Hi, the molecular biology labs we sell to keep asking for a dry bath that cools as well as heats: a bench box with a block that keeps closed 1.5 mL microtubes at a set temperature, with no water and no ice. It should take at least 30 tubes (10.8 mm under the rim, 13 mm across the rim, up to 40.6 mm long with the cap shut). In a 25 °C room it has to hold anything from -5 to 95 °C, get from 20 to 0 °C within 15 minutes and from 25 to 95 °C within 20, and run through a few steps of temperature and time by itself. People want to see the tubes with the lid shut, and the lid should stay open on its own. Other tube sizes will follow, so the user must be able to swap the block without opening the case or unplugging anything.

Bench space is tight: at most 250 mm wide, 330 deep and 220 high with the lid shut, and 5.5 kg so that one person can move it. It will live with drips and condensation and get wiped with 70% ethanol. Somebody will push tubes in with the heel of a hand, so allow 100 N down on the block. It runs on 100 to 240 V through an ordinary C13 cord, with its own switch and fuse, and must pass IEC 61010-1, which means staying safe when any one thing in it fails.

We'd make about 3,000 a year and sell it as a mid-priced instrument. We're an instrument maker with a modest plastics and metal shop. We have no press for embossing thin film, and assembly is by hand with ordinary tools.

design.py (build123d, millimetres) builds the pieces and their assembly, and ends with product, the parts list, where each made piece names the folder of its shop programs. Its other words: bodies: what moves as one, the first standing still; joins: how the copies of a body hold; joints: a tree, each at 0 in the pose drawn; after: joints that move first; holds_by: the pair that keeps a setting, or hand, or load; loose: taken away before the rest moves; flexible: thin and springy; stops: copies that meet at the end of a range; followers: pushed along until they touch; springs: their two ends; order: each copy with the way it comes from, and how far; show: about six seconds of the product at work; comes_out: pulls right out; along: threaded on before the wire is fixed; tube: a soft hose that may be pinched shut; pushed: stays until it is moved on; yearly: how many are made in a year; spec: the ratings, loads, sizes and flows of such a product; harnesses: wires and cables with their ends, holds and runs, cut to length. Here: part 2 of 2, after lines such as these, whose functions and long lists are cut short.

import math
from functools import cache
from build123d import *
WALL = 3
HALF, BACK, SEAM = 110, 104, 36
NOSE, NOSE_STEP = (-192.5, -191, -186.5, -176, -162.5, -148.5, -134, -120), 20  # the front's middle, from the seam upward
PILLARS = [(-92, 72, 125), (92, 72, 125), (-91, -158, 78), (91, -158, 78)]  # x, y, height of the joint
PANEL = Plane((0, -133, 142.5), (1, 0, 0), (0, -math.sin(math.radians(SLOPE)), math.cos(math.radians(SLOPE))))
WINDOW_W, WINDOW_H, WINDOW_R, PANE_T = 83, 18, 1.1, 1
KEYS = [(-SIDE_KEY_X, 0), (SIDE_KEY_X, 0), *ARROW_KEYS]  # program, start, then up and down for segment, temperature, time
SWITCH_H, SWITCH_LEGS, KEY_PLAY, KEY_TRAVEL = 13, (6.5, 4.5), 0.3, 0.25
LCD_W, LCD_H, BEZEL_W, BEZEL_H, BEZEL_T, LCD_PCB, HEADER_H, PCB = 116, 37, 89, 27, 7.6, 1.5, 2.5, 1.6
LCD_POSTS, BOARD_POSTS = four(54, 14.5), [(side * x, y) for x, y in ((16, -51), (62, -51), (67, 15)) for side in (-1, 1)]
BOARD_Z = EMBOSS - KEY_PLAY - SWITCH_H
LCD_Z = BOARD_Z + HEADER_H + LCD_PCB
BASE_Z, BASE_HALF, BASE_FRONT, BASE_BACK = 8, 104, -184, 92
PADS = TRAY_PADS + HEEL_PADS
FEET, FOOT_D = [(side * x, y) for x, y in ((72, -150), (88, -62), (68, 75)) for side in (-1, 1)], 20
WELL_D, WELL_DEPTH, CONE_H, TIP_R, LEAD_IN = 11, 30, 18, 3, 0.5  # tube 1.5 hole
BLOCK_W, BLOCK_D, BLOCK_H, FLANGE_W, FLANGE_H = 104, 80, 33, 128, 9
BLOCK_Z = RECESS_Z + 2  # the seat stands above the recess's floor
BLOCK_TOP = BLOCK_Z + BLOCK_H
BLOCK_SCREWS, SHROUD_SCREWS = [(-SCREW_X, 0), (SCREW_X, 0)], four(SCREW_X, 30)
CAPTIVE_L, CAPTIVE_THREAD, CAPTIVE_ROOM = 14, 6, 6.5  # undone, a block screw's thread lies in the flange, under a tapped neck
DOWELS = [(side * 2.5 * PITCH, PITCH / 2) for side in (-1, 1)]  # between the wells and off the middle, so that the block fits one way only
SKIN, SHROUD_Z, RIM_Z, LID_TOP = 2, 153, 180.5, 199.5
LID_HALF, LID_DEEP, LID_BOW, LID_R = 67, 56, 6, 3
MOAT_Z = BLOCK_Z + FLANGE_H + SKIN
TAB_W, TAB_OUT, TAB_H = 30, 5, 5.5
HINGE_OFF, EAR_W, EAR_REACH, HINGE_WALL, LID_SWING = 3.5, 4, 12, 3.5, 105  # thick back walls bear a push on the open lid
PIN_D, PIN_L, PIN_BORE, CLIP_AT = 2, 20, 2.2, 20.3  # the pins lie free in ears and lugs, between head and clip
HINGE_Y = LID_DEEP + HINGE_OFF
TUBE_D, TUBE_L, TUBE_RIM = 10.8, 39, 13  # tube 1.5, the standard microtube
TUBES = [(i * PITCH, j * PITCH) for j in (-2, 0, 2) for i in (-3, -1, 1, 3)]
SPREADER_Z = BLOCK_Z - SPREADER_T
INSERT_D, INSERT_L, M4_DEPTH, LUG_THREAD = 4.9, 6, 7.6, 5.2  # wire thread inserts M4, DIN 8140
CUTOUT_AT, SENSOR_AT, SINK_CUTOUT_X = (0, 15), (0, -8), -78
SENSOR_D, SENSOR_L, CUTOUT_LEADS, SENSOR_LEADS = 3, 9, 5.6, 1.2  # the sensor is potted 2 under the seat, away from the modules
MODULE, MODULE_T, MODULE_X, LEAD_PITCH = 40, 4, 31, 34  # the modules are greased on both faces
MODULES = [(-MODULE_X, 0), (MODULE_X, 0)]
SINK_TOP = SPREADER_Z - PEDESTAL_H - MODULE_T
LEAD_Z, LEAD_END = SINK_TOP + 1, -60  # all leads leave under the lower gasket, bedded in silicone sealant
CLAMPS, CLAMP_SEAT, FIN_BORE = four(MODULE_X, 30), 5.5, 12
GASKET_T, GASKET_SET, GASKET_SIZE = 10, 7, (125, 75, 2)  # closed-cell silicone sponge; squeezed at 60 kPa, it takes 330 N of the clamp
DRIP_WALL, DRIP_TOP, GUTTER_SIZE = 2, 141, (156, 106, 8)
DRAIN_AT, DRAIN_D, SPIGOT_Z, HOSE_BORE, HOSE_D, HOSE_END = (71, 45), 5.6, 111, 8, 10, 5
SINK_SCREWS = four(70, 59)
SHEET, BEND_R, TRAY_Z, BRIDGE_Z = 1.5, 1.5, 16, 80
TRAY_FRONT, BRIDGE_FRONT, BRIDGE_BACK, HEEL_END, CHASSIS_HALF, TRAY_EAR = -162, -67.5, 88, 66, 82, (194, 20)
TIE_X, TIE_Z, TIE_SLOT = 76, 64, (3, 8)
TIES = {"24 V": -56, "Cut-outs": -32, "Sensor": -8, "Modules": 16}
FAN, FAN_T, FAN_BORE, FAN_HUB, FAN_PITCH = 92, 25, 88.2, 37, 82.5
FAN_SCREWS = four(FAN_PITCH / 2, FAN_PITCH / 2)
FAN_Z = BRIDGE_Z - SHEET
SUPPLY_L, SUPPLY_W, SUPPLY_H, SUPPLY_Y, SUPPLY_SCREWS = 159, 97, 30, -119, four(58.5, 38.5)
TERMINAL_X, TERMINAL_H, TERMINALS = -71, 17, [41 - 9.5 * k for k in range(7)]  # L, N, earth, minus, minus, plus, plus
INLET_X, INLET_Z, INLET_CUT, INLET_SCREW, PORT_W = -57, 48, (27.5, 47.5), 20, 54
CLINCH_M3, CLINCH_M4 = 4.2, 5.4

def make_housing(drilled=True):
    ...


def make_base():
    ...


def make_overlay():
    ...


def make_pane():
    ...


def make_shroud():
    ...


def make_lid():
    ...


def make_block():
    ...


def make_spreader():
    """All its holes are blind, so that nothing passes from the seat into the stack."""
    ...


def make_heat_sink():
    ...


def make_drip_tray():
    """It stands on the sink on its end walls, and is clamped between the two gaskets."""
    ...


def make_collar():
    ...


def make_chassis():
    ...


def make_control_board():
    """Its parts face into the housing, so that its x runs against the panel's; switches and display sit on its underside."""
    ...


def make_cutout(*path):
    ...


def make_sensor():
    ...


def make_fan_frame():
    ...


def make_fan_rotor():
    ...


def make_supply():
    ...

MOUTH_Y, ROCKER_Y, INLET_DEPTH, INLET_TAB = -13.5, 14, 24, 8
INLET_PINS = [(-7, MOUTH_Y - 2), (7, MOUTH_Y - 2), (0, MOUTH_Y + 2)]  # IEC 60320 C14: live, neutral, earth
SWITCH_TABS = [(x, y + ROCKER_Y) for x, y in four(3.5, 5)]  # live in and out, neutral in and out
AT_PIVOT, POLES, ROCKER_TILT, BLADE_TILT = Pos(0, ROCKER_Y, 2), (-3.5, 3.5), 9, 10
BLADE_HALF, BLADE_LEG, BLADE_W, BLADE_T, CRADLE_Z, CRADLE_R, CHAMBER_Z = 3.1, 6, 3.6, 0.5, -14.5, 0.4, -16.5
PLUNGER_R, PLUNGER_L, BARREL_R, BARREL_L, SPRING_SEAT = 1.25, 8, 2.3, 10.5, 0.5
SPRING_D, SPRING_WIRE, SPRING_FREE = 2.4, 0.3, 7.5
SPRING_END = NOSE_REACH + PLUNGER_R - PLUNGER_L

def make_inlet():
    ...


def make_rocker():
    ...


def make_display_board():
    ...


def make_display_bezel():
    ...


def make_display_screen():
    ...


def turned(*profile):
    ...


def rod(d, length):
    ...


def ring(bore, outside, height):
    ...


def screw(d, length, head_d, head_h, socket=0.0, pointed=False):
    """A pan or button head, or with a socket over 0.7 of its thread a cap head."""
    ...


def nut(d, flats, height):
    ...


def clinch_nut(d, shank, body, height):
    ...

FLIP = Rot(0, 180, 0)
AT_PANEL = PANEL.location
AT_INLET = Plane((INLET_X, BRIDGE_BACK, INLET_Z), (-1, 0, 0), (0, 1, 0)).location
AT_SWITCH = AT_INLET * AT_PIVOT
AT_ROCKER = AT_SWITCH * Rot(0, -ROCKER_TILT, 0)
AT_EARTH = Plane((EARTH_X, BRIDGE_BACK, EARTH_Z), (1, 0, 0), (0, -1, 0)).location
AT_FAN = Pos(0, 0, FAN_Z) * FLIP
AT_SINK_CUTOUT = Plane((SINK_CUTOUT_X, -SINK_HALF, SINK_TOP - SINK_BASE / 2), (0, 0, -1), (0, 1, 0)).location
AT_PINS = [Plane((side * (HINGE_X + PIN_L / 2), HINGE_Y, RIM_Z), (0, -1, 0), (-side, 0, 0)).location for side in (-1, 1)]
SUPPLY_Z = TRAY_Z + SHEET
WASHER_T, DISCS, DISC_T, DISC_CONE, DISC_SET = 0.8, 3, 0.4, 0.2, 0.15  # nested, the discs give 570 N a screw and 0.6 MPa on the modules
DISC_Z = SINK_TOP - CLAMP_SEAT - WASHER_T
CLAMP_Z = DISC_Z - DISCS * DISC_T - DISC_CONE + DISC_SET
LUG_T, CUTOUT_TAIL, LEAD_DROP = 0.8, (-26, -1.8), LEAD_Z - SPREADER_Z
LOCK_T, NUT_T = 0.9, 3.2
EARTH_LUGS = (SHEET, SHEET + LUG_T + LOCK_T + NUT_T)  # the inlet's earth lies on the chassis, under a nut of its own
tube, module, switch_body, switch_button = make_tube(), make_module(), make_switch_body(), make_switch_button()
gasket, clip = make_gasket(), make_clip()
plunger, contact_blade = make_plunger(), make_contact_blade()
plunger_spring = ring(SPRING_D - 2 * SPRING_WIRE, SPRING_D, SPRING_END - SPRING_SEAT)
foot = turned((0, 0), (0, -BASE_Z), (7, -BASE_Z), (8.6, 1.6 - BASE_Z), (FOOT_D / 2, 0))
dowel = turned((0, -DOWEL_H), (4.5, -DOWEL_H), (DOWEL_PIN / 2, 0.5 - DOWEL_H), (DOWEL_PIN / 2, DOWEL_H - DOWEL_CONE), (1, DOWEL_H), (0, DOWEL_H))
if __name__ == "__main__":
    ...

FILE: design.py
    disc = turned((4, 0), (4, DISC_T), (2.1, DISC_T + DISC_CONE), (2.1, DISC_CONE))
    clinch_3, clinch_4 = clinch_nut(3, CLINCH_M3, 6.3, 1.5), clinch_nut(4, CLINCH_M4, 7.9, 2)
    inlet_screw = turned((0, -8), (1.5, -8), (1.5, -1.86), (3.36, 0), (0, 0))
    washer, lock_washer = ring(4.3, 9, WASHER_T), ring(4.1, 7.6, LOCK_T)
    pin = rod(PIN_D, PIN_L + 2) + FLIP * rod(4, 1) - Pos(0, 0, CLIP_AT) * ring(1.5, 3, 0.45)
    pan_4, pan_5, pan_6 = (screw(3, length, 5.6, 2.4) for length in (4, 5, 6))
    chassis_screw, fan_screw, clamp_screw = screw(4, 14, 8, 3.1), screw(4, 30, 8, 3.1), screw(4, 30, 7, 4, socket=3)
    block_screw = screw(4, CAPTIVE_L, 7, 4, socket=3) - FLIP * ring(2.8, 5, CAPTIVE_L - CAPTIVE_THREAD)
    shroud_screw = screw(3, SKIN + 5, 7, 2, socket=2) + FLIP * rod(4, SKIN)
    case_screw, board_screw = screw(4.2, 16, 8, 3.5, pointed=True), screw(2.9, 8, 5.5, 2.4, pointed=True)
    assembly = Compound(children=[
        make_base(),  # Base-1
        make_housing(),  # Housing-1
        AT_PANEL * make_overlay(),  # Overlay-1
        AT_PANEL * Pos(0, 0, -PANE_T) * make_pane(),  # Pane-1
        make_shroud(),  # Shroud-1
        make_lid(),  # Lid-1
        *[place * pin for place in AT_PINS],  # Hinge pin
        *[place * Pos(0, 0, CLIP_AT) * clip for place in AT_PINS],  # Hinge clip
        Pos(0, 0, BLOCK_Z) * make_block(),  # Block-1
        *[Pos(x, y, BLOCK_TOP - WELL_DEPTH) * Rot(0, 0, 45) * tube for x, y in TUBES],  # Tube
        *[Pos(x, y, MOAT_Z) * shroud_screw for x, y in SHROUD_SCREWS],  # Shroud screw
        *[Pos(x, y, BLOCK_Z + FLANGE_H) * block_screw for x, y in BLOCK_SCREWS],  # Block screw
        Pos(0, 0, SPREADER_Z) * make_spreader(),  # Spreader-1
        *[Pos(x, y, BLOCK_Z) * dowel for x, y in DOWELS],  # Locating pin
        *[Pos(x, y, BLOCK_Z - 0.5 - INSERT_L) * ring(4, INSERT_D, INSERT_L) for x, y in BLOCK_SCREWS],  # Thread insert
        make_drip_tray(),  # Drip tray-1
        Pos(*DRAIN_AT, HOSE_END) * ring(HOSE_BORE, HOSE_D, SINK_TOP - HOSE_END),  # Drain hose-1
        Pos(0, 0, DRIP_TOP) * make_collar(),  # Foam collar-1
        *[Pos(0, 0, z) * gasket for z in (SINK_TOP + GASKET_SET - GASKET_T, SPREADER_Z - GASKET_SET)],  # Foam gasket
        *[Pos(x, y, SINK_TOP) * module for x, y in MODULES],  # Peltier module
        Pos(*CUTOUT_AT, SPREADER_Z) * make_cutout((CUTOUT_TAIL[0], LEAD_DROP), (LEAD_END - CUTOUT_AT[1], LEAD_DROP)),  # Thermal cut-out-1
        Pos(*SENSOR_AT, SPREADER_Z) * make_sensor(),  # Sensor-1
        AT_SINK_CUTOUT * make_cutout(),  # Sink cut-out-1
        *[place * Pos(0, 0, -LUG_T) * FLIP * pan_5 for place in (Pos(*CUTOUT_AT, SPREADER_Z), AT_SINK_CUTOUT)],  # Sensor screw
        *[Pos(x, y, DISC_Z) * washer for x, y in CLAMPS],  # Clamp washer
        *[Pos(x, y, DISC_Z - k * DISC_T) * FLIP * disc for k in range(DISCS) for x, y in CLAMPS],  # Disc spring
        *[Pos(x, y, CLAMP_Z) * FLIP * clamp_screw for x, y in CLAMPS],  # Clamp screw
        Pos(0, 0, BRIDGE_Z) * make_heat_sink(),  # Heat sink-1
        *[Pos(x, y, FAN_Z) * FLIP * pan_6 for x, y in SINK_SCREWS],  # Sink screw
        make_chassis(),  # Chassis-1
        *[Pos(x, y, SUPPLY_Z) * clinch_4 for x, y in PADS],  # Clinch nut
        *[Pos(x, y, BRIDGE_Z) * clinch_4 for x, y in FAN_SCREWS],  # Clinch nut
        *[AT_INLET * Pos(x, 0, -SHEET) * FLIP * clinch_3 for x in (-INLET_SCREW, INLET_SCREW)],  # Inlet nut
        AT_EARTH * rod(4, 12),  # Earth stud-1
        *[AT_EARTH * Pos(0, 0, z + LUG_T) * lock_washer for z in EARTH_LUGS],  # Lock washer
        *[AT_EARTH * Pos(0, 0, z + LUG_T + LOCK_T) * nut(4, 7, NUT_T) for z in EARTH_LUGS],  # Earth nut
        AT_FAN * make_fan_frame(),  # Fan frame-1
        AT_FAN * make_fan_rotor(),  # Fan rotor-1
        *[AT_FAN * Pos(x, y, FAN_T) * lock_washer for x, y in FAN_SCREWS],  # Lock washer
        *[AT_FAN * Pos(x, y, FAN_T + LOCK_T) * fan_screw for x, y in FAN_SCREWS],  # Fan screw
        Pos(0, SUPPLY_Y, SUPPLY_Z) * make_supply(),  # Power supply-1
        *[Pos(x, y + SUPPLY_Y, TRAY_Z) * FLIP * ring(3.1, 6.2, 0.8) for x, y in SUPPLY_SCREWS],  # Supply washer
        *[Pos(x, y + SUPPLY_Y, TRAY_Z - 0.8) * FLIP * pan_4 for x, y in SUPPLY_SCREWS],  # Supply screw
        AT_INLET * make_inlet(),  # Mains inlet-1
        AT_ROCKER * make_rocker(),  # Mains rocker-1
        *[AT_ROCKER * Pos(0, y, -SPRING_END) * plunger_spring for y in POLES],  # Plunger spring
        *[AT_ROCKER * Pos(0, y, -SPRING_END) * plunger for y in POLES],  # Rocker plunger
        *[AT_SWITCH * Pos(0, y, CRADLE_Z) * Rot(0, BLADE_TILT, 0) * contact_blade for y in POLES],  # Contact blade
        *[AT_INLET * Pos(x, 0, 3) * inlet_screw for x in (-INLET_SCREW, INLET_SCREW)],  # Inlet screw
        *[Pos(x, y, BASE_Z) * foot for x, y in FEET],  # Foot
        *[Pos(x, y, BASE_Z - WASHER_T) * washer for x, y in PADS],  # Chassis washer
        *[Pos(x, y, BASE_Z - WASHER_T) * FLIP * chassis_screw for x, y in PADS],  # Chassis screw
        *[Pos(x, y, z - WALL) * FLIP * case_screw for x, y, z in PILLARS],  # Case screw
        AT_PANEL * Pos(0, 0, BOARD_Z) * FLIP * make_control_board(),  # Control board-1
        AT_PANEL * Pos(0, 0, LCD_Z) * make_display_board(),  # Display board-1
        AT_PANEL * Pos(0, 0, LCD_Z) * make_display_bezel(),  # Display bezel-1
        AT_PANEL * Pos(0, 0, LCD_Z) * make_display_screen(),  # Display screen-1
        *[AT_PANEL * Pos(x, y, BOARD_Z) * switch_body for x, y in KEYS],  # Key switch
        *[AT_PANEL * Pos(x, y, BOARD_Z) * switch_button for x, y in KEYS],  # Key button
        *[AT_PANEL * Pos(x, y, LCD_Z - LCD_PCB) * FLIP * board_screw for x, y in LCD_POSTS],  # Board screw
        *[AT_PANEL * Pos(x, y, BOARD_Z - PCB) * FLIP * board_screw for x, y in BOARD_POSTS],  # Board screw
    ])


def made(folder, material, finish):
    return {"folder": folder, "material": material, "finish": finish}


def unit(name, material, finish, grams, **more):
    return {"bought": name, "material": material, "finish": finish, "grams": grams, **more}


def copies(name, count, first=1):
    return [f"{name}-{k}" for k in range(first, first + count)]


def put(names, way=(0, 0, 1), travel=30):
    return {"put": [names] if isinstance(names, str) else names, "from": list(way), "travel": travel}


def point(place, x, y, z):
    return [round(v, 2) for v in (place * Pos(x, y, z)).position]


def end(on, by, pins, out, **more):
    """A wire end with a terminal or lead at each of its pins."""
    return {"on": on, "by": by, "at": [round(sum(v) / len(pins), 2) for v in zip(*pins.values())], "out": list(out), "pins": pins, **more}


def lead_end(on, x, pitch):
    return end(on, "lead", {"1": [x - pitch / 2, LEAD_END, LEAD_Z], "2": [x + pitch / 2, LEAD_END, LEAD_Z]}, AHEAD)


def tabs(**places):
    return end("Mains inlet-1", "spade 4.8", {name: point(AT_INLET, x, y, -INLET_DEPTH - 1) for name, (x, y) in places.items()}, AHEAD)


def forks(**places):
    return end("Power supply-1", "fork", {name: [TERMINAL_X, SUPPLY_Y + TERMINALS[k], SUPPLY_Z + TERMINAL_H] for name, k in places.items()}, LEFT, row=[0, 0, 1])


def earth_lug(layer, out):
    return {"on": "Earth stud-1", "by": "ring M4", "at": point(AT_EARTH, 0, 0, EARTH_LUGS[layer]), "out": out, "row": list(AHEAD)}


def socket(ref):
    return {"board": "Control board-1", "ref": ref}


def tie(x, bundle):
    return {"tie": "Chassis-1", "at": [x, BRIDGE_FRONT - bundle / 2, TIE_Z], "along": list(BELOW)}


OUT, IN = list(PANEL.z_dir), list(-PANEL.z_dir)
BELOW, BEHIND, AHEAD, LEFT = (0, 0, -1), (0, 1, 0), (0, -1, 0), (-1, 0, 0)
KEY_NAMES = ["program", "start", "segment up", "temperature up", "time up", "segment down", "temperature down", "time down"]
DISPLAY = "character LCD module 2002, 20 x 2, 116 x 37, 5 V, with pin header"
FAN_NAME = "axial fan 92 x 92 x 25, 24 V 6 W, 115 m3/h, 75 Pa, ribbed corners for through screws"
INLET = ("IEC appliance inlet with switch and fuse, C14, 10 A, screwed, rocker 3 N "
         f"(plunger springs: wire {SPRING_WIRE}, outer {SPRING_D}, free length {SPRING_FREE}, 10 active coils, 0.9 N/mm), "
         "fitted with a fuse 5 x 20, T 3.15 A")
POLE_NAMES = list(enumerate(zip(("live", "neutral"), POLES), 1))
SWITCH = "tactile switch 6 x 6 x 13, through-hole, 1.6 N"
LID_TAB = [0, 1 - LID_DEEP - LID_BOW - TAB_OUT, RIM_Z + 1]
STANDING_TUBES = [tube for tube in copies("Tube", len(TUBES)) if tube != "Tube-2"]
UNSCREWED = 7.5 * 360  # the block screws stand 5 deep in the spreader
EDGE_TIE = (CHASSIS_HALF + TIE_X + TIE_SLOT[0] / 2) / 2
LOOP = 260  # from the ties to the board: the housing lifts off and lies beside the base, plugged in

product = {
    "name": "Cooling dry bath with 1.5 mL block",
    "yearly": 3000,
    "pieces": {
        "Base": made("base", "ABS V0", "#667477 plastic"),
        "Housing": made("housing", "ABS V0", "#f1efec plastic"),
        "Overlay": {**made("overlay", "PC", "#dfdeea plastic"), "flexible": True},
        "Pane": made("pane", "PC", "clear"),
        "Shroud": made("shroud", "PC", "#f3f2ee plastic"),
        "Lid": made("lid", "PC", "clear"),
        "Block": made("block", "aluminium 6061-T6", "aluminium"),
        "Spreader": made("spreader", "aluminium 6061-T6", "aluminium"),
        "Heat sink": made("heat_sink", "aluminium 6063-T6", "aluminium"),
        "Drip tray": made("drip_tray", "PBT-GF30 V0", "black plastic"),
        "Foam gasket": made("gasket", "foam", "dark grey foam"),  # the gaskets are silicone sponge, the collar EPDM sponge
        "Foam collar": made("collar", "foam", "dark grey foam"),
        "Chassis": made("chassis", "galvanised steel DX51D", "zinc steel"),
        "Control board": made("control_board", "FR4", "green"),
        "Tube": unit("microtube 1.5 mL with snap cap", "PP", "#f2f0f4 plastic", 1, prop=True),
        "Peltier module": unit("Peltier module 40 x 40 x 4, 12 V 55 W, 127 couples, for 150 C, sealed, with leads", "ceramic", "white", 25),
        "Thermal cut-out": unit("bimetal thermal cut-out 120 C, opens when hot, 10 A, flat case with tab and leads", "steel", "nickel", 4),
        "Sink cut-out": unit("bimetal thermal cut-out 80 C, opens when hot, 10 A, flat case with tab and leads", "steel", "nickel", 4),  # it trips if the fan stops
        "Sensor": unit("NTC thermistor sensor 10k, 0.2 K, probe 3 x 9, with leads", "brass", "tin", 0.8),
        "Fan frame": unit(FAN_NAME, "pbt, glass-filled", "black plastic", 50),
        "Fan rotor": unit(FAN_NAME, "pbt, glass-filled", "dark grey plastic", 34),
        "Power supply": unit("enclosed power supply 24 V 150 W, 6.5 A, 159 x 97 x 30", "aluminium", "aluminium", 480,
                             threads=[{"male": False, "d": 3, "pitch": 0.5, "from": [x, y, 0], "to": [x, y, 2]} for x, y in SUPPLY_SCREWS]),  # its screws may enter 2 at most
        "Mains inlet": unit(INLET, "pa6", "black plastic", 28),
        "Mains rocker": unit(INLET, "pc", "red plastic", 1.5),
        "Rocker plunger": unit(INLET, "pom", "white plastic", 0.05),
        "Contact blade": unit(INLET, "brass", "silver", 0.26),
        "Plunger spring": unit(INLET, "spring steel", "zinc steel", 0.04),
        "Display board": unit(DISPLAY, "glass-filled epoxy board", "green", 15),
        "Display bezel": unit(DISPLAY, "mild steel", "black", 10),
        "Display screen": unit(DISPLAY, "glass", "blue, lit", 22),
        "Key switch": unit(SWITCH, "pa6", "black plastic", 0.25),
        "Key button": unit(SWITCH, "pom", "grey plastic", 0.13),
        "Foot": unit("self-adhesive rubber foot 20 x 8, 6 kg", "polyurethane", "black rubber", 2.2),
        "Hinge pin": unit("headed pin 2 x 22 with a groove for clip 1.5", "stainless steel", "stainless steel", 0.6),
        "Hinge clip": {"bought": "DIN6799 1.5", "finish": "stainless steel"},
        "Locating pin": unit("locating pin 10 f8 x 14, cone point", "stainless steel", "stainless steel", 7),
        "Thread insert": unit("wire thread insert M4 x 6, DIN 8140, tinned bronze", "phosphor bronze", "tin", 0.2,
                              threads=[{"male": male, "d": d, "pitch": 0.7, "from": [0, 0, 0], "to": [0, 0, INSERT_L]} for male, d in ((True, INSERT_D), (False, 4))]),
        "Drain hose": unit("silicone hose 8 x 10, 120 long", "silicone", "white silicone", 4),
        "Disc spring": unit("stainless disc spring, 8 x 4.2 x 0.4, 190 N", "stainless spring steel 301", "stainless steel", 0.11, flexible=True),
        "Lock washer": unit("spring lock washer M4, DIN 127 B, 4.1 x 7.6 x 0.9", "spring steel", "zinc steel", 0.2),
        "Supply washer": unit("spring lock washer M3, DIN 127 B, 3.1 x 6.2 x 0.8", "spring steel", "zinc steel", 0.1),
        "Clamp screw": {"bought": "ISO4762 M4x30", "finish": "stainless steel"},
        "Clamp washer": {"bought": "ISO7089 M4", "finish": "stainless steel"},
        "Block screw": unit("captive socket screw M4 x 14, thread 6 long, waisted shank", "stainless steel", "stainless steel", 2,
                            threads=[{"male": True, "d": 4, "pitch": 0.7, "from": [0, 0, CAPTIVE_THREAD - CAPTIVE_L], "to": [0, 0, -CAPTIVE_L]}]),
        "Shroud screw": unit("low-head shoulder screw 4 x 2, M3 x 5", "stainless steel", "stainless steel", 1,
                             threads=[{"male": True, "d": 3, "pitch": 0.5, "from": [0, 0, -SKIN], "to": [0, 0, -SKIN - 5]}]),
        "Sensor screw": {"bought": "ISO7045 M3x5"},
        "Sink screw": {"bought": "ISO7045 M3x6"},
        "Supply screw": {"bought": "ISO7045 M3x4"},
        "Chassis screw": {"bought": "ISO7045 M4x14"},
        "Chassis washer": {"bought": "ISO7089 M4"},
        "Inlet screw": {"bought": "ISO10642 M3x8"},
        "Fan screw": {"bought": "ISO7045 M4x30"},
        "Case screw": {"bought": "TAPPING 4.2x16"},
        "Board screw": {"bought": "TAPPING 2.9x8"},
        "Clinch nut": {"bought": "CLINCH M4"},
        "Inlet nut": {"bought": "CLINCH M3"},
        "Earth stud": {"bought": "STUD M4x12"},
        "Earth nut": {"bought": "ISO4032 M4"},
    },
    "bodies": {"frame": ["Base-1"], "block": ["Block-1", "Shroud-1", *copies("Shroud screw", 4), *copies("Hinge pin", 2), *copies("Hinge clip", 2), *STANDING_TUBES],
               "left screw": ["Block screw-1"], "right screw": ["Block screw-2"], "lid": ["Lid-1"], "tube": ["Tube-2"], "fan": ["Fan rotor-1"], "rocker": ["Mains rocker-1", *copies("Plunger spring", 2)],
               **{f"{pole} plunger": [f"Rocker plunger-{k}"] for k, (pole, _) in POLE_NAMES}, **{f"{pole} blade": [f"Contact blade-{k}"] for k, (pole, _) in POLE_NAMES},
               **{name: [button] for name, button in zip(KEY_NAMES, copies("Key button", 8))}},
    "joins": [["Overlay-1", "Housing-1", "glue"], ["Pane-1", "Overlay-1", "glue"], ["Foam collar-1", "Drip tray-1", "glue"], ["Sensor-1", "Spreader-1", "glue"],
              ["Foam gasket-1", "Drip tray-1", "glue"], ["Foam gasket-2", "Drip tray-1", "glue"], ["Drain hose-1", "Drip tray-1", "press"],
              *[[foot, "Base-1", "glue"] for foot in copies("Foot", 6)],
              *[[pin, "Spreader-1", "glue"] for pin in copies("Locating pin", 2)],
              *[[part, "Chassis-1", "press"] for part in copies("Clinch nut", 10) + copies("Inlet nut", 2) + ["Earth stud-1"]],  # these are self-clinching
              *[[part, "Control board-1", "solder"] for part in copies("Key switch", 8) + ["Display board-1"]],
              *[[tube, "Block-1", "rests"] for tube in STANDING_TUBES]],
    "joints": [
        *[{"name": name, "type": "screw", "on": "frame", "moves": name, "at": [x, y, BLOCK_Z], "axis": [0, 0, 1], "pitch": 0.7, "range": [0, UNSCREWED], "comes_out": True, "after": {"lid": LID_SWING}}
          for name, (x, y) in zip(("left screw", "right screw"), BLOCK_SCREWS)],  # undone, they stay in the block and ride out with it
        {"name": "block", "type": "slide", "on": "frame", "moves": "block", "at": [0, 0, BLOCK_Z], "axis": [0, 0, 1], "range": [0, 40], "comes_out": True, "holds_by": "hand",
         "after": {"left screw": UNSCREWED, "right screw": UNSCREWED}},
        {"name": "lid", "type": "hinge", "on": "block", "moves": "lid", "at": [0, HINGE_Y, RIM_Z], "axis": [-1, 0, 0], "range": [0, LID_SWING], "holds_by": "hand"},
        {"name": "tube", "type": "slide", "on": "block", "moves": "tube", "at": [*TUBES[1], BLOCK_TOP], "axis": [0, 0, 1], "range": [0, 130], "loose": True, "after": {"lid": LID_SWING}},
        {"name": "fan", "type": "hinge", "on": "frame", "moves": "fan", "at": [0, 0, FAN_Z], "axis": [0, 0, 1]},
        {"name": "mains", "type": "hinge", "on": "frame", "moves": "rocker", "at": point(AT_SWITCH, 0, 0, 0), "axis": [0, 0, 1], "range": [0, 2 * ROCKER_TILT], "holds_by": ["Rocker plunger-1", "Contact blade-1"]},
        *[{"name": f"{pole} plunger", "type": "slide", "on": "rocker", "moves": f"{pole} plunger", "at": point(AT_ROCKER, 0, y, -BARREL_L), "axis": list(Plane(AT_ROCKER).z_dir), "range": [0, 1]} for _, (pole, y) in POLE_NAMES],
        *[{"name": f"{pole} blade", "type": "hinge", "on": "frame", "moves": f"{pole} blade", "at": point(AT_SWITCH, 0, y, CRADLE_Z), "axis": list(BELOW), "range": [0, 2 * BLADE_TILT]} for _, (pole, y) in POLE_NAMES],
        *[{"name": name, "type": "slide", "on": "frame", "moves": name, "at": point(AT_PANEL, x, y, BOARD_Z + SWITCH_H), "axis": IN, "range": [0, KEY_TRAVEL]} for name, (x, y) in zip(KEY_NAMES, KEYS)]],
    "stops": [{"joint": "lid", "at": angle, "between": ["Lid-1", "Shroud-1"]} for angle in (0, LID_SWING)]
    + [{"joint": "mains", "at": angle, "between": ["Mains rocker-1", "Mains inlet-1"]} for angle in (0, 2 * ROCKER_TILT)]
    + [{"joint": f"{pole} blade", "at": angle, "between": [f"Contact blade-{k}", "Mains inlet-1"]} for k, (pole, _) in POLE_NAMES for angle in (0, 2 * BLADE_TILT)],
    "followers": [{"joint": f"{pole} blade", "between": [f"Contact blade-{k}", "Mains rocker-1"], "pushed": True} for k, (pole, _) in POLE_NAMES]  # a free blade runs ahead of the barrel
    + [{"joint": f"{pole} plunger", "between": [f"Rocker plunger-{k}", f"Contact blade-{k}"], "toward": -1} for k, (pole, _) in POLE_NAMES],
    "springs": [{"copy": f"Plunger spring-{k}", "from": ["rocker", point(AT_ROCKER, 0, y, -SPRING_SEAT)], "to": [f"{pole} plunger", point(AT_ROCKER, 0, y, -SPRING_END)]} for k, (pole, y) in POLE_NAMES],
    "order": [
        {"group": "tray", "steps": [{"put": ["Drip tray-1"]}, put(["Foam gasket-2", "Foam collar-1"]), put(["Foam gasket-1", "Drain hose-1"], BELOW)]},
        {"group": "stack", "steps": [  # built upside down, on the spreader
            {"put": ["Spreader-1"]}, put(copies("Locating pin", 2) + copies("Thread insert", 2)), put("@tray", BELOW),
            put(["Thermal cut-out-1", "Sensor-1"], BELOW), put("Sensor screw-1", BELOW), put(copies("Peltier module", 2), BELOW),
            put("Heat sink-1", BELOW, 130), put("Sink cut-out-1", AHEAD), put("Sensor screw-2", AHEAD), put(copies("Clamp washer", 4), BELOW, 50),
            *[put(copies("Disc spring", 4, 1 + 4 * k), BELOW, 50) for k in range(DISCS)], put(copies("Clamp screw", 4), BELOW, 80)]},
        {"group": "works", "steps": [
            {"put": ["Chassis-1"]}, put(copies("Clinch nut", 10), travel=10), put(copies("Inlet nut", 2), AHEAD, 10), put("Earth stud-1", BEHIND),
            put("@stack", travel=90), put(copies("Sink screw", 4), BELOW, 90),
            put(["Fan frame-1", "Fan rotor-1"], BELOW, 80), put(copies("Lock washer", 4, 3), BELOW, 50), put(copies("Fan screw", 4), BELOW, 80),
            put("Power supply-1", travel=140), put(copies("Supply washer", 4), BELOW), put(copies("Supply screw", 4), BELOW),
            put(["Mains inlet-1", "Mains rocker-1", *copies("Plunger spring", 2), *copies("Rocker plunger", 2), *copies("Contact blade", 2)], BEHIND, 45), put(copies("Inlet screw", 2), BEHIND),
            put("Lock washer-1", AHEAD, 15), put("Earth nut-1", AHEAD, 15), put("Lock washer-2", AHEAD, 15), put("Earth nut-2", AHEAD, 15)]},
        {"group": "electronics", "steps": [
            {"put": ["Control board-1"]}, put(copies("Key switch", 8) + copies("Key button", 8), OUT), put(["Display board-1", "Display bezel-1", "Display screen-1"], OUT)]},
        {"group": "film", "steps": [{"put": ["Overlay-1"]}, put("Pane-1", IN)]},
        {"group": "cover", "steps": [
            {"put": ["Housing-1"]}, {"put": ["@electronics"], "path": [[20 * v for v in IN], [0, 0, -130]]}, put(copies("Board screw", 10), IN), put("@film", OUT)]},
        {"group": "block", "steps": [{"put": ["Block-1"]}, put("Shroud-1", travel=40), put(copies("Shroud screw", 4), travel=40)]},
        {"put": ["Base-1"]}, put(copies("Foot", 6), BELOW), put("@works", travel=130), put(copies("Chassis washer", 6), BELOW), put(copies("Chassis screw", 6), BELOW),
        put("@cover", travel=130), put(copies("Case screw", 4), BELOW, 140), put("@block"), put(copies("Block screw", 2), travel=60),
        put(copies("Tube", len(TUBES)), travel=60),  # the user loads them later, under the opened lid
        put("Lid-1"), put("Hinge pin-1", (-1, 0, 0), 45), put("Hinge pin-2", (1, 0, 0), 45), put(copies("Hinge clip", 2), BEHIND)],
    "harnesses": [
        {"name": "Inlet links", "after": "Inlet screw-1",
         "ends": {"inlet": tabs(L=INLET_PINS[0], N=INLET_PINS[1]), "switch": tabs(L=SWITCH_TABS[0], N=SWITCH_TABS[2])},
         "runs": [["inlet", 60, [INLET_X + 3, 30, INLET_Z], "switch"]],
         "wires": [["L", "inlet.L", "switch.L", "0.75 mm2 brown", 1.6], ["N", "inlet.N", "switch.N", "0.75 mm2 blue", 1.6]]},
        {"name": "Earth", "after": "Inlet screw-1",
         "ends": {"inlet": tabs(E=INLET_PINS[2]), "stud": earth_lug(0, [-1, 0, 0])},
         "runs": [["inlet", 70, [-48, 42, 44], [-37, 60, 46], "stud"]],
         "wires": [["PE", "inlet.E", "stud.1", "0.75 mm2 green-yellow"]]},
        {"name": "Mains", "after": "Earth nut-1",  # the supply's minus is earthed too
         "ends": {"switch": tabs(L=SWITCH_TABS[1], N=SWITCH_TABS[3]), "stud": earth_lug(1, [0, 0, -1]), "supply": forks(L=0, N=1, E=2, minus=3)},
         "holds": {"fork": {"at": [-78, 10, 56], "along": list(AHEAD)}, "tie": tie(-EDGE_TIE, 6.6)},
         "runs": [["switch", 55, "fork"], ["stud", 115, [-25, 62, 24], [-66, 36, 26], "fork"], {"via": ["fork", 104, [-90, -45, 66], [-88, -68, 78], "tie"], "cover": "sleeve"}, ["tie", 60, [-98, -80, 42], "supply"]],
         "wires": [["L switched", "switch.L", "supply.L", "0.75 mm2 brown", 1.6], ["N switched", "switch.N", "supply.N", "0.75 mm2 blue", 1.6],
                   ["PE", "stud.1", "supply.E", "0.75 mm2 green-yellow"], ["PE", "stud.1", "supply.minus", "0.75 mm2 green-yellow"]]},
        {"name": "24 V", "after": "Inlet screw-1", "ends": {"supply": forks(minus=4, plus=5), "board": socket("J1")}, "holds": {"tie": tie(TIES["24 V"], 5)},
         "runs": [{"via": ["supply", 105, [-97, -121, 50], [-70, -100, 54], [-56, -80, 53], "tie", LOOP, [-62, -82, 88], [-66, -110, 66], [-55, -150, 58], [-20, -145, 56], [-30, -100, 72], "board"], "cover": "twisted"}],
         "wires": [["+24V", "supply.plus", "board.1", "AWG18 red", 5.3], ["GND", "supply.minus", "board.3", "AWG18 black", 5.3]]},
        {"name": "Modules", "after": "@stack",
         "ends": {"left": lead_end("Peltier module-1", -MODULE_X, LEAD_PITCH), "right": lead_end("Peltier module-2", MODULE_X, LEAD_PITCH), "board": socket("J2")},
         "holds": {"fork": {"at": [TIES["Modules"], -74, 92], "along": list(BELOW)}, "tie": tie(TIES["Modules"], 3.6)},
         "runs": [["left", 80, "fork"], ["right", 55, "fork"], ["fork", 28, "tie"],
                  {"via": ["tie", LOOP, [28, -88, 53], [60, -110, 54], [60, -150, 56], [25, -150, 56], [20, -100, 70], "board"], "cover": "ties"}],
         "wires": [["TEC1", "left.1", "board.1", "AWG20 red PTFE", 5], ["LINK", "left.2", "board.2", "AWG20 black PTFE", 5],
                   ["LINK", "right.1", "board.3", "AWG20 red PTFE", 5], ["TEC2", "right.2", "board.4", "AWG20 black PTFE", 5]]},
        {"name": "Cut-outs", "after": "@stack",
         "ends": {"plate": lead_end("Thermal cut-out-1", CUTOUT_AT[0], CUTOUT_LEADS),
                  "sink": end("Sink cut-out-1", "lead", {pin: point(AT_SINK_CUTOUT, side * CUTOUT_LEADS / 2, *CUTOUT_TAIL) for pin, side in (("1", -1), ("2", 1))}, (1, 0, 0)),
                  "splice": {"by": "splice", "at": [-36, -64, 106], "along": list(BELOW)}, "board": socket("J3")},
         "holds": {"fork": {"at": [TIES["Cut-outs"], -71, 84], "along": list(BELOW)}, "tie": tie(TIES["Cut-outs"], 3)},
         "runs": [["plate", 70, [-10, -70, 118], "fork"], ["sink", 26, "splice", 24, "fork"],
                  ["fork", 20, "tie", LOOP, [-38, -88, 52], [-42, -130, 51], [-25, -165, 52], [-6, -140, 56], [-18, -100, 72], "board"]],
         "wires": [["VS", "plate.1", "board.1", "AWG20 white PTFE", 5], ["SERIES", "plate.2", "splice.1", "AWG20 white PTFE", 5],
                   ["SERIES", "splice.1", "sink.1", "AWG20 white PTFE", 5], ["+24V", "sink.2", "board.2", "AWG20 white PTFE", 5]]},
        {"name": "Sensor", "after": "@stack", "ends": {"sensor": lead_end("Sensor-1", SENSOR_AT[0], SENSOR_LEADS), "board": socket("J4")}, "holds": {"tie": tie(TIES["Sensor"], 2)},
         "runs": [{"via": ["sensor", 75, [0, -74, 110], "tie", LOOP, [-8, -76, 53], [10, -100, 52], [22, -135, 58], [10, -165, 56], [-2, -135, 60], [-6, -102, 76], "board"], "cover": "twisted"}],
         "wires": [["NTC", "sensor.1", "board.1", "AWG26 yellow PTFE", 0.001], ["GND", "sensor.2", "board.2", "AWG26 yellow PTFE", 0.001]]},
        {"name": "Fan", "after": "Fan screw-1",
         "ends": {"fan": {"on": "Fan frame-1", "by": "lead", "at": [FAN / 2, 0, FAN_Z - 2], "out": [1, 0, 0], "row": list(AHEAD)}, "board": socket("J5")},
         "holds": {"tie": tie(EDGE_TIE, 2.4)},
         "runs": [["fan", 105, [86, -45, 72], [86, -68, 76], "tie", LOOP, [80, -90, 52], [76, -140, 51], [50, -165, 52], [42, -130, 60], [48, -102, 76], "board"]],
         "wires": [["+24V", "fan.1", "board.1", "AWG26 red", 0.25], ["FAN", "fan.2", "board.2", "AWG26 black", 0.25]]}],
    "spec": {
        "size": [2 * HALF, BACK - NOSE[0], LID_TOP], "grams": 4600, "volts": 230, "watts": 200, "range_c": [-10, 100], "hot": {"Block-1": 100, "Spreader-1": 100},
        "loads": [{"on": "Block-1", "newtons": 100, "way": list(BELOW), "at": [0, 0, BLOCK_TOP]}],
        "mates": [["Block-1", "tube 1.5 hole"]], "wetted": ["Tube-2"], "meets": ["water", "ethanol"],
        "acts": [
            {"act": "lift", "mate": "bench", "grip": "Base-1", "at": [BASE_HALF, -45, BASE_Z + 2], "by": ["weight"], "curve": [[0, 0], [1, 45], [50, 45]], "source": "worked"},
            {"act": "plug in cord", "mate": "C13 cord", "grip": "Mains inlet-1", "at": point(AT_INLET, 0, MOUTH_Y, 3), "hold": "Housing-1", "by": ["the cord's sprung contacts"],
             "curve": [[0, 0], [5, 3], [9, 35], [16, 25]], "source": "worked"},
            {"act": "switch on", "joint": "mains", "from": 0, "to": 2 * ROCKER_TILT, "grip": "Mains rocker-1", "at": point(AT_INLET, 7, ROCKER_Y, 6), "hold": "Base-1",
             "by": [*copies("Plunger spring", 2), *[[f"Rocker plunger-{k}", f"Contact blade-{k}"] for k, _ in POLE_NAMES]],
             "curve": [[0, 3], [7, 2.4], [9, 0.8], [11, -0.5], [17.5, -1.1], [2 * ROCKER_TILT, 3]], "source": "worked"},
            {"act": "lid open", "joint": "lid", "from": 0, "to": LID_SWING, "grip": "Lid-1", "at": LID_TAB, "hold": "Base-1", "by": ["weight"],
             "curve": [[0, 0.3], [45, 0.17], [78, 0], [LID_SWING, -0.13]], "source": "worked"},
            {"act": "tube from hole", "joint": "tube", "from": 0, "to": 45, "grip": "Tube-2", "at": [*TUBES[1], BLOCK_TOP - WELL_DEPTH + TUBE_L], "hold": "Base-1", "by": [["Tube-2", "Block-1"]],
             "curve": [[0, 0.03], [WELL_DEPTH, 0.02], [45, 0.01]], "source": "worked"},
            {"act": "lid close", "joint": "lid", "from": LID_SWING, "to": 0, "grip": "Lid-1", "at": LID_TAB, "hold": "Base-1", "by": ["weight"],
             "curve": [[LID_SWING, 0.13], [78, 0], [45, -0.17], [0, -0.3]], "source": "worked"},
            {"act": "key press", "joint": "start", "from": 0, "to": KEY_TRAVEL, "grip": "Key button-2", "at": point(AT_PANEL, *KEYS[1], BOARD_Z + SWITCH_H), "hold": "Base-1",
             "by": ["the bought switch's dome", "the overlay's pillow"], "curve": [[0, 0.9], [0.15, 3.5], [0.22, 3.2], [KEY_TRAVEL, 4.5]], "source": "worked"},  # the finger presses the overlay, and first takes up its 0.3 of play
            {"act": "loosen block screw, with a key", "joint": "left screw", "from": 0, "to": UNSCREWED, "grip": "Block screw-1", "at": [*BLOCK_SCREWS[0], BLOCK_Z + FLANGE_H + 3], "hold": "Base-1",
             "by": [["Block screw-1", "Block-1"], "the preload that the key has set"], "curve": [[0, 500], [30, 20], [UNSCREWED, 10]], "source": "worked"},
            {"act": "lift block out", "joint": "block", "from": 0, "to": 40, "grip": "Shroud-1", "at": [LID_HALF, 0, RIM_Z - 6], "hold": "Base-1", "by": ["weight"],
             "curve": [[0, 8], [40, 8]], "source": "worked"}]},
    "show": [{"move": {"lid": LID_SWING}, "seconds": 1.5}, {"move": {"lid": 0}, "seconds": 1.2}, {"move": {"mains": 2 * ROCKER_TILT}, "seconds": 0.3}, {"light": True, "seconds": 0.6},
             {"move": {"start": KEY_TRAVEL}, "seconds": 0.3}, {"move": {"start": 0}, "seconds": 0.3}, {"move": {"fan": 1440}, "seconds": 2, "steady": True}],
}
